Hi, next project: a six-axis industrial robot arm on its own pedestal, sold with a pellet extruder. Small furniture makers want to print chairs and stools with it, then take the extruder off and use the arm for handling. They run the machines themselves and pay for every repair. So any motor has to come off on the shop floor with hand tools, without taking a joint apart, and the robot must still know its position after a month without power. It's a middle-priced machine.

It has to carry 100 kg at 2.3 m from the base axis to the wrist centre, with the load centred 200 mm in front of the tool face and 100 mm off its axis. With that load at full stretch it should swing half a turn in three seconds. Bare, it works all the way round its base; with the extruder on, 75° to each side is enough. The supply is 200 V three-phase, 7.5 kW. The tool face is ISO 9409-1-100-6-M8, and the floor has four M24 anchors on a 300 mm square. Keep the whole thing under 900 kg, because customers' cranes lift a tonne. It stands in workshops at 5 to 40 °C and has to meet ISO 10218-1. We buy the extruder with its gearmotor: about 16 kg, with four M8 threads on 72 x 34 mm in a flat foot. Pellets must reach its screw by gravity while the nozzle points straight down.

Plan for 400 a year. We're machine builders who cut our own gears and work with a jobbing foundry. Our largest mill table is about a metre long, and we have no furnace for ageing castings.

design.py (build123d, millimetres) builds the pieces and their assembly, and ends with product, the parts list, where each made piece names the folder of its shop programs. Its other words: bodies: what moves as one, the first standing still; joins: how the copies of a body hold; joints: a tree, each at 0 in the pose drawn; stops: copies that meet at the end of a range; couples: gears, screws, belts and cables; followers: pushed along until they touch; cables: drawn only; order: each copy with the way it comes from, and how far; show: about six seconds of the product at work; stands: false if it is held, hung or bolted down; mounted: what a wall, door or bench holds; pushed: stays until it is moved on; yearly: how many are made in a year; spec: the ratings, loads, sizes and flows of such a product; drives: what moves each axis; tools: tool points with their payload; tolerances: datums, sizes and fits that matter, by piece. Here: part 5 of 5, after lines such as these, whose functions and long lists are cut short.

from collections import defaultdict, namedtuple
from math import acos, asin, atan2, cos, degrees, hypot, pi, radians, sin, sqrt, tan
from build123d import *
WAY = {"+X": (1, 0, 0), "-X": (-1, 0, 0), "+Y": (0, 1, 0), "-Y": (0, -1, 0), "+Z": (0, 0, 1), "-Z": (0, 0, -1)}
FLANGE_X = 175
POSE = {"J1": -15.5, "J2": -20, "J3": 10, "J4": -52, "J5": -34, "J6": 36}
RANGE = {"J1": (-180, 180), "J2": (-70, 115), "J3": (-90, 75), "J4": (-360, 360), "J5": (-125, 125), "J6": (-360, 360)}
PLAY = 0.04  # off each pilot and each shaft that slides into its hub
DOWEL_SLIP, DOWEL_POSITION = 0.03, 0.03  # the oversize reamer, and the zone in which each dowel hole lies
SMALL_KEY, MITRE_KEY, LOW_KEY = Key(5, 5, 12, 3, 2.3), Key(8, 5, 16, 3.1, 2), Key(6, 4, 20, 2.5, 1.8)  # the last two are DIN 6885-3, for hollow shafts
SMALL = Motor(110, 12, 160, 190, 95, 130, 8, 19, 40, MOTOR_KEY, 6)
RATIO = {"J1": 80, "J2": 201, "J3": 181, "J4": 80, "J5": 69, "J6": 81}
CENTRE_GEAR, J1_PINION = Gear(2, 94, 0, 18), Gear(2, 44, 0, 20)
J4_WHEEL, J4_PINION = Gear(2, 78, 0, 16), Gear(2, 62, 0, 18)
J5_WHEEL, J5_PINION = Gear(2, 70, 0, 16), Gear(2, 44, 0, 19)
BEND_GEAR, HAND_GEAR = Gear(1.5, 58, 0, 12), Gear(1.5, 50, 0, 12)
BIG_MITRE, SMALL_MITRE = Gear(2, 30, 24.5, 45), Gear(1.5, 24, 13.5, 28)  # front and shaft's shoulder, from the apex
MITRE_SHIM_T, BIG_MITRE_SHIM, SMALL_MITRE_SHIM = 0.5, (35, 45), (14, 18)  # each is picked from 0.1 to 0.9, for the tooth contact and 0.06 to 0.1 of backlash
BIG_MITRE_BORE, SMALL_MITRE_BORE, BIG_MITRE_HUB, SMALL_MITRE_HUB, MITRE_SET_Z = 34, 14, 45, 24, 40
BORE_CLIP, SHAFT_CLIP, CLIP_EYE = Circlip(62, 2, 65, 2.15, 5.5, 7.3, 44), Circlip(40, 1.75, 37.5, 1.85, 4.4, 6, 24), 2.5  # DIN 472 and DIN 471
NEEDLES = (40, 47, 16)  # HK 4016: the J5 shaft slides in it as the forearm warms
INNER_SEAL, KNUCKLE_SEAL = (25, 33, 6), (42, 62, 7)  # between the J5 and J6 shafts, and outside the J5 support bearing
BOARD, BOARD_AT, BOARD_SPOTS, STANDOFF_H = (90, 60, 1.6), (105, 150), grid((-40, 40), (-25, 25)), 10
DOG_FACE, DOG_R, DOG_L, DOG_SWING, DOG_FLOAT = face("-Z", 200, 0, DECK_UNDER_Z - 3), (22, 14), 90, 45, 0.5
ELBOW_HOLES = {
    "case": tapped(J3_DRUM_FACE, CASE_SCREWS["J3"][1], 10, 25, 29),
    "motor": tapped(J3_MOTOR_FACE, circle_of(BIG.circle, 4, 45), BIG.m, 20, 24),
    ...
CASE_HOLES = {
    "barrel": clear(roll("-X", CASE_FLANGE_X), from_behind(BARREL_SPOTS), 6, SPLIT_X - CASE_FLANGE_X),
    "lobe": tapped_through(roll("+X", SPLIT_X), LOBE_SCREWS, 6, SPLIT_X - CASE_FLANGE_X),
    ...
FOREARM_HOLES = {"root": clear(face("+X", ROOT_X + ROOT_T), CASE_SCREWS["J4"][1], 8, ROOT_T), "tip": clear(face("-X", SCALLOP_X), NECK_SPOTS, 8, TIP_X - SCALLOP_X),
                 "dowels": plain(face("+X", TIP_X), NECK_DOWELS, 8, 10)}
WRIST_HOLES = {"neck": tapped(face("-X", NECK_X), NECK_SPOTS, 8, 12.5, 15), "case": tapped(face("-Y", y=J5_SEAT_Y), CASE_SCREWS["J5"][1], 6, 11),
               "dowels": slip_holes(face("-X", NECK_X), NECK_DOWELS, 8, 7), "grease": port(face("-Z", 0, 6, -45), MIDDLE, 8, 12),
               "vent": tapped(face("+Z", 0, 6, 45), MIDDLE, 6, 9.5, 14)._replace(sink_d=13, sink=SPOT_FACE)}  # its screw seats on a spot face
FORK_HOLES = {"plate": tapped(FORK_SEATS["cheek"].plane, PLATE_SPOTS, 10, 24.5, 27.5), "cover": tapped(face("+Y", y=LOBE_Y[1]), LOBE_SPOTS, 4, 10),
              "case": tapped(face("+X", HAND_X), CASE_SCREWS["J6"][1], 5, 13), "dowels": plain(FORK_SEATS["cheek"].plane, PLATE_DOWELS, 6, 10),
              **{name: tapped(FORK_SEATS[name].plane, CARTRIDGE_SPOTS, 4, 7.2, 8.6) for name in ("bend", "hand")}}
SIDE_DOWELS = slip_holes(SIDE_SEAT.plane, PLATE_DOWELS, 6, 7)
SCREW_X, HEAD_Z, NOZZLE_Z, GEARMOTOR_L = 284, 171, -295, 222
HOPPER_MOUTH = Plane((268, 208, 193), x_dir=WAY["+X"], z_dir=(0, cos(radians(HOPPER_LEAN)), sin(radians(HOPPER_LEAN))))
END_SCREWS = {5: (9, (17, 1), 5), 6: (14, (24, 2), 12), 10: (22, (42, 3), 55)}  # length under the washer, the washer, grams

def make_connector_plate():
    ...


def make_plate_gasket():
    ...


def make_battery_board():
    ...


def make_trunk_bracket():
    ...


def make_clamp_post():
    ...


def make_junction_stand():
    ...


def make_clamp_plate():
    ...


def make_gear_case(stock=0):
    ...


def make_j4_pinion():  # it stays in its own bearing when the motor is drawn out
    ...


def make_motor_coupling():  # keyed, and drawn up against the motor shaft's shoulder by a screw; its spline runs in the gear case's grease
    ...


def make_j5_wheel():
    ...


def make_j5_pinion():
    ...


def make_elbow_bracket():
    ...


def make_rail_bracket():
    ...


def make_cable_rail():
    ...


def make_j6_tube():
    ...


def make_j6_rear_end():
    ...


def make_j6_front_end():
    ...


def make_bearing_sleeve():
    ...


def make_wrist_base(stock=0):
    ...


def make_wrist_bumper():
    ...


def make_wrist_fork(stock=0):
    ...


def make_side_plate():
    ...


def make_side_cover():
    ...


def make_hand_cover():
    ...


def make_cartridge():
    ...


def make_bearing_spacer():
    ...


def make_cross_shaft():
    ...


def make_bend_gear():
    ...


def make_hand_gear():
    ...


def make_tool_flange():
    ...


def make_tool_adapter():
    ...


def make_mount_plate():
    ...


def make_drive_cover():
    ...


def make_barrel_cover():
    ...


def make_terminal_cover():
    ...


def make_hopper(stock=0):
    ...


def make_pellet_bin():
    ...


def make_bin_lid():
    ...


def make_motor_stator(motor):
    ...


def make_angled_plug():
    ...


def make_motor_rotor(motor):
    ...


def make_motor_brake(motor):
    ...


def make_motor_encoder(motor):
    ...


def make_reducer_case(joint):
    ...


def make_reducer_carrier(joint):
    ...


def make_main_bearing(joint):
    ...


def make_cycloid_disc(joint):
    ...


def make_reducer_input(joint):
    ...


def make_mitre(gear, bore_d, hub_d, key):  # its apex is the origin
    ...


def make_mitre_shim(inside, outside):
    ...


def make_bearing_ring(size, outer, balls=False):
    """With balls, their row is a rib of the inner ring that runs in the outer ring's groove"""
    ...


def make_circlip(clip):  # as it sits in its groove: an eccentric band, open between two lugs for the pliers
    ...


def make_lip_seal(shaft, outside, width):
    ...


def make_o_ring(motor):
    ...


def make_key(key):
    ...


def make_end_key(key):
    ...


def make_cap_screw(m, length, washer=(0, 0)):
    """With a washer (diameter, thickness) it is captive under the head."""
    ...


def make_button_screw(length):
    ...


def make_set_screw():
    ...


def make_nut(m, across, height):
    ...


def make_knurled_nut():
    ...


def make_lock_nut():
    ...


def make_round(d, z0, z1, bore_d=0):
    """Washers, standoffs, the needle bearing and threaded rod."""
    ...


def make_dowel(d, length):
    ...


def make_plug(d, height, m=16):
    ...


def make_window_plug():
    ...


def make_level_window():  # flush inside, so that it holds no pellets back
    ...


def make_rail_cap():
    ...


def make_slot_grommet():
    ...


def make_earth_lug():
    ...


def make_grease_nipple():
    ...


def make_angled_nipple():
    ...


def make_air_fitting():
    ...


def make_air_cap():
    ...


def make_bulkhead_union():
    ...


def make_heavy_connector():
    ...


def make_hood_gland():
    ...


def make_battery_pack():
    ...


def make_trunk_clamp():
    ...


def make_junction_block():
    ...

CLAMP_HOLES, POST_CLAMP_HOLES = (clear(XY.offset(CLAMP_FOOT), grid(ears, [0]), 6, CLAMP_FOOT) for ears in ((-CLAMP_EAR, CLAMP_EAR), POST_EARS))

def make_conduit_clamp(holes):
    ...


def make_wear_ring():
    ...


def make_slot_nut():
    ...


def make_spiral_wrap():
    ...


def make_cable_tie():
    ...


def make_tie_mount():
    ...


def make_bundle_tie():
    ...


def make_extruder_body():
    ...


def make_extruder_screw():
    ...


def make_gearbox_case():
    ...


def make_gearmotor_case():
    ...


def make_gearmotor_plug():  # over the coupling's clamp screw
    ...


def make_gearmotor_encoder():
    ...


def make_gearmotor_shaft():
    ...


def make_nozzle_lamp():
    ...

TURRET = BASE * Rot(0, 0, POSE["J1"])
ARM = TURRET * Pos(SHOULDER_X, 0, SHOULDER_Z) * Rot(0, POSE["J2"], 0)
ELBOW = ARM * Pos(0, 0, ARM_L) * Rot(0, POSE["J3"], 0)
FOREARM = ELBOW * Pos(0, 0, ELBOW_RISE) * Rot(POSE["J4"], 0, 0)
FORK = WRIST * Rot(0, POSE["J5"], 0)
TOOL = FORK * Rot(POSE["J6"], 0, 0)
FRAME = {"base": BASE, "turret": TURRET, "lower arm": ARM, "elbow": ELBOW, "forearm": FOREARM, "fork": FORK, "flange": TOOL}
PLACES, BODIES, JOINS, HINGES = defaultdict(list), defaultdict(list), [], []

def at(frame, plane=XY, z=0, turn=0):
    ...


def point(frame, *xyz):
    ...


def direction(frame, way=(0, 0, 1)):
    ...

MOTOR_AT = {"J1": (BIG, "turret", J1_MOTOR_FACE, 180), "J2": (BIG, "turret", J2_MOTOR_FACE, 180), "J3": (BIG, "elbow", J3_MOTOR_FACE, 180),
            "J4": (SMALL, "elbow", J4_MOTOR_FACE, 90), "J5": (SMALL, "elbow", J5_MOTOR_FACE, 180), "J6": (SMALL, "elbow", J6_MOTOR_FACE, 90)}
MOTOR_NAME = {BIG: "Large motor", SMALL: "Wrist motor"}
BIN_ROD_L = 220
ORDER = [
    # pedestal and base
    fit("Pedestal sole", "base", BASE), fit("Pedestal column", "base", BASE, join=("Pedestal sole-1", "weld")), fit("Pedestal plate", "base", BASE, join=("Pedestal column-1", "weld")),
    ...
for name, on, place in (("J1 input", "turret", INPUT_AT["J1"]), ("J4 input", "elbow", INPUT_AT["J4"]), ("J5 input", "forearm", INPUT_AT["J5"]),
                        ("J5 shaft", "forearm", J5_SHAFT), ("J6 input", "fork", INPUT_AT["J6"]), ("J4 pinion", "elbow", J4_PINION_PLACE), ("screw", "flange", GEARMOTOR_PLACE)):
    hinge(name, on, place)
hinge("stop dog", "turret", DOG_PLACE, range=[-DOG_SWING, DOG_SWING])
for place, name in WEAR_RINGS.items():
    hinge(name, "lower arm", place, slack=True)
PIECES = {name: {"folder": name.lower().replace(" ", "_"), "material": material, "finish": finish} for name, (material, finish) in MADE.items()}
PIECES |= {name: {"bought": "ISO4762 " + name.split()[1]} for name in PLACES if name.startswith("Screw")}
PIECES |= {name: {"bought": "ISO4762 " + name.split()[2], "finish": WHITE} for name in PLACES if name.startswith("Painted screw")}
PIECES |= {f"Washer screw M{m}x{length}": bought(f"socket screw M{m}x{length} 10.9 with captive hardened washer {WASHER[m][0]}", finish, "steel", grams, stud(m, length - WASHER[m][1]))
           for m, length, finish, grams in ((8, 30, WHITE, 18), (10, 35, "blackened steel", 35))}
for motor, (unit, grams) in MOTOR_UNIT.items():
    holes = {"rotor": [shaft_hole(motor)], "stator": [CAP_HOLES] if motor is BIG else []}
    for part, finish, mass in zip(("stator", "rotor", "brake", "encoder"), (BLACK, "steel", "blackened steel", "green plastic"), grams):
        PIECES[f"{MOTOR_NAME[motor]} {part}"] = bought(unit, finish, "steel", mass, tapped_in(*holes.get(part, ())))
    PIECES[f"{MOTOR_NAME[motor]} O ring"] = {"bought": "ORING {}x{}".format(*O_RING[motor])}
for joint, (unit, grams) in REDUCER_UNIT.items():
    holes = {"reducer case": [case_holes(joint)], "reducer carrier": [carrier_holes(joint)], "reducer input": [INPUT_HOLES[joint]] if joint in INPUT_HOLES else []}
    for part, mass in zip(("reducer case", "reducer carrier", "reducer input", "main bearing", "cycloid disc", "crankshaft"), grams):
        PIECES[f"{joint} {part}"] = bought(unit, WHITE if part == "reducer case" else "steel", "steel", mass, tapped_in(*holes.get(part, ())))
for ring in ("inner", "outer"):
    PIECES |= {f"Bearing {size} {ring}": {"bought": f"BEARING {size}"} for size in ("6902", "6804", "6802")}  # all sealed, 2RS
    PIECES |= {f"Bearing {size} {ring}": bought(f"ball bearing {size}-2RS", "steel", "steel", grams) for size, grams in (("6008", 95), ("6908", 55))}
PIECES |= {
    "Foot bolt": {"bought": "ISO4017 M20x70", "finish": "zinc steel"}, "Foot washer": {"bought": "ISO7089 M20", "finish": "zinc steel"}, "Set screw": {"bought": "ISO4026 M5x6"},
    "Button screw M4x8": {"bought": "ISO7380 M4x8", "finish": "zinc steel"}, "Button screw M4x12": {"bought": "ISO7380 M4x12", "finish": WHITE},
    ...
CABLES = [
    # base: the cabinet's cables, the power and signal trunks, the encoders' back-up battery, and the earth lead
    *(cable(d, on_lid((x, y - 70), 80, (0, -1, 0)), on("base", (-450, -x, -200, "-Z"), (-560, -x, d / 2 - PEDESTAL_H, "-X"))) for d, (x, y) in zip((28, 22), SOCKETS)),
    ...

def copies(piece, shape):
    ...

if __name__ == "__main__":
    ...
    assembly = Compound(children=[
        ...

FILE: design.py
        PLACES["J6 tube"][0] * make_j6_tube(),  # J6 tube-1
        PLACES["J6 rear end"][0] * make_j6_rear_end(),  # J6 rear end-1
        PLACES["J6 front end"][0] * make_j6_front_end(),  # J6 front end-1
        PLACES["Bearing 6804 inner"][0] * make_bearing_ring("6804", outer=False),  # Bearing 6804 inner-1
        PLACES["Bearing 6804 outer"][0] * make_bearing_ring("6804", outer=True),  # Bearing 6804 outer-1
        PLACES["Inner seal"][0] * make_lip_seal(*INNER_SEAL),  # Inner seal-1
        PLACES["Bearing sleeve"][0] * make_bearing_sleeve(),  # Bearing sleeve-1
        PLACES["Bearing 6008 inner"][0] * make_bearing_ring("6008", outer=False),  # Bearing 6008 inner-1
        PLACES["Bearing 6008 outer"][0] * make_bearing_ring("6008", outer=True),  # Bearing 6008 outer-1
        PLACES["Bearing 6802 inner"][0] * make_bearing_ring("6802", outer=False),  # Bearing 6802 inner-1
        PLACES["Bearing 6802 outer"][0] * make_bearing_ring("6802", outer=True),  # Bearing 6802 outer-1
        *copies("Key 8x16", make_end_key(MITRE_KEY)),  # Key 8x16
        *copies("Key 5x12", make_end_key(SMALL_KEY)),  # Key 5x12
        *copies("Large mitre shim", make_mitre_shim(*BIG_MITRE_SHIM)),  # Large mitre shim
        *copies("Small mitre shim", make_mitre_shim(*SMALL_MITRE_SHIM)),  # Small mitre shim
        PLACES["Key 6x20"][0] * make_key(LOW_KEY),  # Key 6x20-1
        *copies("Large mitre gear", make_mitre(BIG_MITRE, BIG_MITRE_BORE, BIG_MITRE_HUB, MITRE_KEY)),  # Large mitre gear
        *copies("Set screw", make_set_screw()),  # Set screw
        *copies("Small mitre gear", make_mitre(SMALL_MITRE, SMALL_MITRE_BORE, SMALL_MITRE_HUB, SMALL_KEY)),  # Small mitre gear
        *copies("End screw M5", make_cap_screw(5, *END_SCREWS[5][:2])),  # End screw M5
        PLACES["J5 wheel"][0] * make_j5_wheel(),  # J5 wheel-1
        *copies("Dowel 6x16", make_dowel(6, 16)),  # Dowel 6x16
        PLACES["Gear case"][0] * make_gear_case(),  # Gear case-1
        *copies("Bearing 6908 inner", make_bearing_ring("6908", outer=False, balls=True)),  # Bearing 6908 inner
        *copies("Bearing 6908 outer", make_bearing_ring("6908", outer=True, balls=True)),  # Bearing 6908 outer
        PLACES["J4 pinion"][0] * make_j4_pinion(),  # J4 pinion-1
        PLACES["Circlip 62"][0] * make_circlip(BORE_CLIP),  # Circlip 62-1
        PLACES["Circlip 40"][0] * make_circlip(SHAFT_CLIP),  # Circlip 40-1
        *copies("Painted screw M6x35", make_cap_screw(6, 35)),  # Painted screw M6x35
        *copies("Painted screw M6x50", make_cap_screw(6, 50)),  # Painted screw M6x50
        PLACES["Needle bearing"][0] * make_round(NEEDLES[1], 0, NEEDLES[2], NEEDLES[0] + PLAY),  # Needle bearing-1
        *copies("Wrist motor O ring", make_o_ring(SMALL)),  # Wrist motor O ring
        *copies("Wrist motor stator", make_motor_stator(SMALL)),  # Wrist motor stator
        *copies("Wrist motor brake", make_motor_brake(SMALL)),  # Wrist motor brake
        *copies("Wrist motor encoder", make_motor_encoder(SMALL)),  # Wrist motor encoder
        *copies("Wrist motor rotor", make_motor_rotor(SMALL)),  # Wrist motor rotor
        *copies("Wrist motor plug", make_angled_plug()),  # Wrist motor plug
        *copies("Motor coupling", make_motor_coupling()),  # Motor coupling
        *copies("Screw M6x50", make_cap_screw(6, 50)),  # Screw M6x50
        *copies("Screw M8x25", make_cap_screw(8, 25)),  # Screw M8x25
        PLACES["J5 pinion"][0] * make_j5_pinion(),  # J5 pinion-1
        PLACES["End screw M6"][0] * make_cap_screw(6, *END_SCREWS[6][:2]),  # End screw M6-1
        *copies("Dowel 8x16", make_dowel(8, 16)),  # Dowel 8x16
        PLACES["Wrist base"][0] * make_wrist_base(),  # Wrist base-1
        *copies("Wrist bumper", make_wrist_bumper()),  # Wrist bumper
        PLACES["Knuckle seal"][0] * make_lip_seal(*KNUCKLE_SEAL),  # Knuckle seal-1
        PLACES["Wrist fork"][0] * make_wrist_fork(),  # Wrist fork-1
        PLACES["J5 reducer case"][0] * make_reducer_case("J5"),  # J5 reducer case-1
        PLACES["J5 reducer carrier"][0] * make_reducer_carrier("J5"),  # J5 reducer carrier-1
        PLACES["J5 reducer input"][0] * make_reducer_input("J5"),  # J5 reducer input-1
        *copies("J5 main bearing", make_main_bearing("J5")),  # J5 main bearing
        *copies("J5 cycloid disc", make_cycloid_disc("J5")),  # J5 cycloid disc
        *copies("Painted screw M6x25", make_cap_screw(6, 25)),  # Painted screw M6x25
        PLACES["Side plate"][0] * make_side_plate(),  # Side plate-1
        *copies("Painted screw M8x16", make_cap_screw(8, 16)),  # Painted screw M8x16
        *copies("Painted screw M10x30", make_cap_screw(10, 30)),  # Painted screw M10x30
        *copies("Cross shaft", make_cross_shaft()),  # Cross shaft
        *copies("Bearing 6902 inner", make_bearing_ring("6902", outer=False)),  # Bearing 6902 inner
        *copies("Bearing 6902 outer", make_bearing_ring("6902", outer=True)),  # Bearing 6902 outer
        *copies("Bearing spacer", make_bearing_spacer()),  # Bearing spacer
        *copies("Cartridge", make_cartridge()),  # Cartridge
        *copies("Screw M4x8", make_cap_screw(4, 8)),  # Screw M4x8
        PLACES["Bend gear"][0] * make_bend_gear(),  # Bend gear-1
        PLACES["Hand gear"][0] * make_hand_gear(),  # Hand gear-1
        PLACES["Side cover"][0] * make_side_cover(),  # Side cover-1
        *copies("Button screw M4x12", make_button_screw(12)),  # Button screw M4x12
        PLACES["J6 reducer case"][0] * make_reducer_case("J6"),  # J6 reducer case-1
        PLACES["J6 reducer carrier"][0] * make_reducer_carrier("J6"),  # J6 reducer carrier-1
        PLACES["J6 reducer input"][0] * make_reducer_input("J6"),  # J6 reducer input-1
        *copies("J6 main bearing", make_main_bearing("J6")),  # J6 main bearing
        *copies("J6 cycloid disc", make_cycloid_disc("J6")),  # J6 cycloid disc
        *copies("Painted screw M5x25", make_cap_screw(5, 25)),  # Painted screw M5x25
        PLACES["Tool flange"][0] * make_tool_flange(),  # Tool flange-1
        *copies("Screw M8x16", make_cap_screw(8, 16)),  # Screw M8x16
        *copies("Port plug", make_plug(26, 5, 20)),  # Port plug
        *copies("Grease nipple", make_grease_nipple()),  # Grease nipple
        PLACES["Angled nipple"][0] * make_angled_nipple(),  # Angled nipple-1
        PLACES["Hand cover"][0] * make_hand_cover(),  # Hand cover-1
        *copies("Button screw M4x8", make_button_screw(8)),  # Button screw M4x8
        *copies("Screw M6x6", make_cap_screw(6, 6)),  # Screw M6x6
        *copies("Air fitting", make_air_fitting()),  # Air fitting
        *copies("Air cap", make_air_cap()),  # Air cap
        *copies("Screw M8x10", make_cap_screw(8, 10)),  # Screw M8x10
        PLACES["Slot grommet"][0] * make_slot_grommet(),  # Slot grommet-1
        PLACES["Tie mount"][0] * make_tie_mount(),  # Tie mount-1
        *copies("Screw M6x12", make_cap_screw(6, 12)),  # Screw M6x12
        PLACES["Junction stand"][0] * make_junction_stand(),  # Junction stand-1
        *copies("Junction block", make_junction_block()),  # Junction block
        *copies("Screw M4x10", make_cap_screw(4, 10)),  # Screw M4x10
        *copies("Clamp post", make_clamp_post()),  # Clamp post
        *copies("Post clamp", make_conduit_clamp(POST_CLAMP_HOLES)),  # Post clamp
        PLACES["Clamp plate"][0] * make_clamp_plate(),  # Clamp plate-1
        *copies("Painted screw M8x60", make_cap_screw(8, 60)),  # Painted screw M8x60
        *copies("Conduit clamp", make_conduit_clamp(CLAMP_HOLES)),  # Conduit clamp
        PLACES["Elbow bracket"][0] * make_elbow_bracket(),  # Elbow bracket-1
        *copies("Bulkhead union", make_bulkhead_union()),  # Bulkhead union
        *copies("Union nut", make_nut(16, 24, 8)),  # Union nut
        *copies("Lock nut", make_lock_nut()),  # Lock nut
        PLACES["Trunk bracket"][0] * make_trunk_bracket(),  # Trunk bracket-1
        PLACES["Trunk clamp"][0] * make_trunk_clamp(),  # Trunk clamp-1
        PLACES["Earth lug"][0] * make_earth_lug(),  # Earth lug-1
        PLACES["Screw M6x8"][0] * make_cap_screw(6, 8),  # Screw M6x8-1
        PLACES["Plate gasket"][0] * make_plate_gasket(),  # Plate gasket-1
        PLACES["Connector plate"][0] * make_connector_plate(),  # Connector plate-1
        *copies("Standoff", make_round(4.2, 0, STANDOFF_H, 3)),  # Standoff
        PLACES["Battery board"][0] * make_battery_board(),  # Battery board-1
        *copies("Screw M3x6", make_cap_screw(3, 6)),  # Screw M3x6
        PLACES["Battery pack"][0] * make_battery_pack(),  # Battery pack-1
        *copies("Heavy connector", make_heavy_connector()),  # Heavy connector
        *copies("Hood gland", make_hood_gland()),  # Hood gland
        PLACES["Rail bracket"][0] * make_rail_bracket(),  # Rail bracket-1
        PLACES["Cable rail"][0] * make_cable_rail(),  # Cable rail-1
        PLACES["Slot nut"][0] * make_slot_nut(),  # Slot nut-1
        *copies("Rail cap", make_rail_cap()),  # Rail cap
        PLACES["Spiral wrap"][0] * make_spiral_wrap(),  # Spiral wrap-1
        *copies("Cable tie", make_cable_tie()),  # Cable tie
        *copies("Bundle tie", make_bundle_tie()),  # Bundle tie
        *copies("Wear ring", make_wear_ring()),  # Wear ring
        PLACES["Dowel 8x40"][0] * make_dowel(8, 40),  # Dowel 8x40-1
        PLACES["Tool adapter"][0] * make_tool_adapter(),  # Tool adapter-1
        PLACES["Mount plate"][0] * make_mount_plate(),  # Mount plate-1
        *copies("Screw M8x35", make_cap_screw(8, 35)),  # Screw M8x35
        PLACES["Extruder body"][0] * make_extruder_body(),  # Extruder body-1
        PLACES["Extruder screw"][0] * make_extruder_screw(),  # Extruder screw-1
        *copies("Screw M8x30", make_cap_screw(8, 30)),  # Screw M8x30
        PLACES["Gearbox case"][0] * make_gearbox_case(),  # Gearbox case-1
        PLACES["Gearmotor case"][0] * make_gearmotor_case(),  # Gearmotor case-1
        PLACES["Gearmotor plug"][0] * make_gearmotor_plug(),  # Gearmotor plug-1
        PLACES["Gearmotor encoder"][0] * make_gearmotor_encoder(),  # Gearmotor encoder-1
        PLACES["Gearmotor shaft"][0] * make_gearmotor_shaft(),  # Gearmotor shaft-1
        *copies("Screw M5x16", make_cap_screw(5, 16)),  # Screw M5x16
        PLACES["Drive cover"][0] * make_drive_cover(),  # Drive cover-1
        PLACES["Barrel cover"][0] * make_barrel_cover(),  # Barrel cover-1
        PLACES["Terminal cover"][0] * make_terminal_cover(),  # Terminal cover-1
        PLACES["Nozzle lamp"][0] * make_nozzle_lamp(),  # Nozzle lamp-1
        *copies("Screw M4x12", make_cap_screw(4, 12)),  # Screw M4x12
        PLACES["Hopper"][0] * make_hopper(),  # Hopper-1
        PLACES["Window plug"][0] * make_window_plug(),  # Window plug-1
        *copies("Level window", make_level_window()),  # Level window
        *copies("Tie rod", make_round(4, -BIN_ROD_L, 0)),  # Tie rod
        *copies("Nut M4", make_nut(4, 7, 3.2)),  # Nut M4
        PLACES["Pellet bin"][0] * make_pellet_bin(),  # Pellet bin-1
        PLACES["Bin lid"][0] * make_bin_lid(),  # Bin lid-1
        *copies("Knurled nut", make_knurled_nut()),  # Knurled nut
    ])

LINKS = list(FRAME)
AXES = {"J1": (TURRET, "+Z"), "J2": (ARM, "+Y"), "J3": (ELBOW, "+Y"), "J4": (FOREARM, "+X"), "J5": (FORK, "+Y"), "J6": (TOOL, "+X")}
# J1 could turn faster, but at 90 degrees a second its stop dog can take a runaway
DRIVES = {"J1": (1, 2500, 6000, 90), "J2": (2, 4900, 11000, 105), "J3": (3, 2200, 5000, 120),  # the motor's copy, rated and peak N m, degrees a second
          "J4": (1, 570, 1400, 200), "J5": (2, 500, 1000, 180), "J6": (3, 245, 500, 300)}


def geared(follows, drive, ratio, *between, unit=False):
    return {"follows": follows, "drive": drive, "ratio": ratio, "between": between, **({"unit": True} if unit else {})}


def dowelled(holes):
    """A pair of dowel holes, reamed in one set-up with their joint face."""
    return {"features": [{"at": point(holes.plane.location, *spot, -holes.depth / 2), "d": holes.d, "size": "H7", "position": DOWEL_POSITION} for spot in holes.spots]}


product = {
    "name": "Six-axis industrial robot with pellet extruder",
    "yearly": 400,
    "pieces": PIECES,
    "tolerances": {"Elbow housing": dowelled(ELBOW_HOLES["dowels"]), "Gear case": dowelled(CASE_HOLES["dowels"]),
                   "Forearm": dowelled(FOREARM_HOLES["dowels"]), "Wrist base": dowelled(WRIST_HOLES["dowels"]),
                   "Wrist fork": dowelled(FORK_HOLES["dowels"]), "Side plate": dowelled(SIDE_DOWELS)},
    "bodies": dict(BODIES),
    # The screws of the links' joints are class 10.9 and take thread locker; the bolted faces of the grease rooms that have no O-ring take liquid sealant
    "joins": JOINS,
    # The ranges are the bare robot's. While the extruder and its rail are fitted, the controller's monitored limits, which hold in jogging too, are
    # J1 and J4 -90 to 90, J5 -70 to 90 and J6 -60 to 80 degrees from zero: hopper and gearmotor then stay 35 clear of rail, line and forearm
    "joints": [{"name": name, "type": "hinge", "on": on, "moves": moves, "at": point(frame, 0, 0, 0), "axis": direction(frame, WAY[way]),
                "range": [limit - POSE[name] for limit in RANGE[name]]} for (name, (frame, way)), on, moves in zip(AXES.items(), LINKS, LINKS[1:])] + HINGES,
    "stops": [{"joint": "stop dog", "at": way * DOG_SWING, "between": ["Dog buffer-1", "Turret-1"]} for way in (-1, 1)],
    "followers": [{"joint": "stop dog", "between": ["Dog buffer-1", "Base-1"], "pushed": True}],
    "couples": [
        *(geared(f"{j} rotor", j, way * RATIO[j], f"{j} reducer input-1", f"{j} crankshaft-1", unit=True) for j, way in (("J2", 1), ("J3", -1))),
        *(geared(f"{j} input", j, way * RATIO[j], f"{j} reducer input-1", f"{j} cycloid disc-1", unit=True) for j, way in (("J1", -1), ("J5", -1), ("J6", 1))),
        geared("J4 input", "J4", RATIO["J4"], "J4 reducer input-1", "J4 reducer case-1", unit=True),
        geared("J1 rotor", "J1 input", CENTRE_GEAR.teeth / J1_PINION.teeth, "J1 pinion-1", "Centre gear-1"),
        geared("J4 pinion", "J4 input", J4_WHEEL.teeth / J4_PINION.teeth, "J4 pinion-1", "J4 wheel-1"),
        geared("J4 rotor", "J4 pinion", 1, "Motor coupling-1", "J4 pinion-1"),  # by the spline
        geared("J5 shaft", "J5 input", -1, "Large mitre gear-1", "Large mitre gear-2"),
        geared("J5 rotor", "J5 shaft", J5_WHEEL.teeth / J5_PINION.teeth, "J5 pinion-1", "J5 wheel-1"),
        geared("hand shaft", "J6 input", 1, "Small mitre gear-3", "Small mitre gear-4"),
        geared("bend shaft", "hand shaft", -HAND_GEAR.teeth / BEND_GEAR.teeth, "Bend gear-1", "Hand gear-1"),
        geared("J6 rotor", "bend shaft", -1, "Small mitre gear-1", "Small mitre gear-2"),
    ],
    # The wrist is a differential: the controller adds 70/44 of J4 to the J5 motor's angle, and takes both J4 and J5 off the J6 motor's,
    # where a couple and "with" name one joint each
    # Crankshafts and cycloid discs turn and orbit in their reducers, but are listed with the carrier
    "drives": [{"joint": j, "by": [f"{MOTOR_NAME[MOTOR_AT[j][0]]} {part}-{k}" for part in ("stator", "rotor")], "rated": rated, "peak": peak, "speed": speed, "brake": True,
                **({"with": "J4"} if j in ("J5", "J6") else {})} for j, (k, rated, peak, speed) in DRIVES.items()]
    + [{"joint": "screw", "by": ["Gearbox case-1", "Gearmotor shaft-1"], "rated": 22, "peak": 64, "speed": 1800}],
    "tools": [{"on": "Tool flange-1", "at": point(TOOL, FLANGE_X + 230, 0, 0), "payload_kg": 100}],  # the extruder counts toward it
    # The controller stands in its own cabinet (200 V three-phase, 7.5 kVA, 30 A breaker, a fuse in each rail);
    # its cables plug into the base's two keyed connectors. Rails, all from the cabinet; each stage is limited to what its drive's rating takes:
    #   servo stage 1         200 V, 17 A rated and 40 A peak         arm connector, a 40 A module; 28 mm trunk, 6 mm2 cores
    #   servo stage 2         200 V, 28 A rated and 63 A peak         arm connector, two 70 A modules; the same trunk, 10 mm2 cores
    #   servo stage 3         200 V, 14 A rated and 32 A peak         arm connector, a 40 A module; the same trunk, then its own 14 mm cable in the conduit, 6 mm2 cores
    #   servo stages 4 to 6   200 V, 10/24, 8/16 and 6/13 A           wrist connector, a 40 A module (J4) and a 6 x 16 A module; 18 mm cable up to the elbow, 2.5 mm2 cores
    #   brake outputs 1 to 6  24 V, 1.3 A (J1 to J3), 0.6 A (J4 to J6)  wrist connector, a 17 x 10 A module; one pair each in the 18 mm cable, then in that motor's lead
    #   encoder supply        5 V, 1 A                                wrist connector, a 25 x 4 A module; screened 14 mm trunk, then the 12 mm cable in the conduit
    #   extruder              200 V 4 A servo stage, 230 V 4 A heater relays, 24 V 0.5 A for fan and lamps    its own line, with its own earth
    # The battery pack backs up the encoders (3.6 V, 0.3 mA) through a fuse and a diode of the battery board, and the signal trunk;
    # a fresh pack goes into the board's second socket before the old one is unplugged, so no zero is lost.
    # Earth goes from the arm connector to the lug in the base, and with each motor's phases to its frame, and so to turret and elbow.
    # Each motor has two leads from the nearest junction block (J1 and J2 on the turret, J3 to J6 at the elbow): one for phases,
    # earth and brake, one for its encoder and thermistor, which go to that servo stage's serial input.
    # The three thermocouples go through the extruder's line to the heater controller's inputs.
    # The stop buttons on cabinet and pendant open two contactors in series ahead of the servo stages and the brake supply: every brake falls in.
    # The controller's speed monitor opens them too, if J1 runs faster than its 90 degrees a second.
    "cables": CABLES,
    "order": ORDER,
    "show": [
        {"move": {"J1": 15, "J2": 24, "J3": -2, "J4": 52, "J5": 25, "J6": -36, "screw": 0}, "seconds": 1.2},
        {"move": {"J1": 27, "J2": 38, "J3": -8, "J4": 85, "J5": 0, "J6": -65, "screw": 360}, "seconds": 0.8},
        {"move": {"J1": 15, "J2": 52, "J3": -29, "J4": 52, "J5": 8, "J6": -34, "screw": 720}, "seconds": 0.8},
        {"move": {"J1": 3, "J2": 38, "J3": -8, "J4": 25, "J5": 0, "J6": -8, "screw": 1080}, "seconds": 0.8},
        {"move": {"J1": -35, "J2": 10, "J3": -58, "J4": 52, "J5": 102, "J6": -36, "screw": 1080}, "seconds": 1.4},
        {"move": {"J1": 0, "J2": 0, "J3": 0, "J4": 0, "J5": 0, "J6": 0, "screw": 1080}, "seconds": 1.2},
    ],
    "stands": False,
    "mounted": ["Pedestal sole-1"],  # by four anchors, which belong to the floor
    "spec": {"grams": 780000, "volts": 200, "watts": 7500, "mates": [["Tool flange-1", "PCD 100"]],
             "flows": [{"of": "plastic pellets", "in": point(at(TOOL, HOPPER_MOUTH), 0, 0, -20), "out": point(TOOL, SCREW_X, 0, NOZZLE_Z + 3), "bore": 2}]},
}
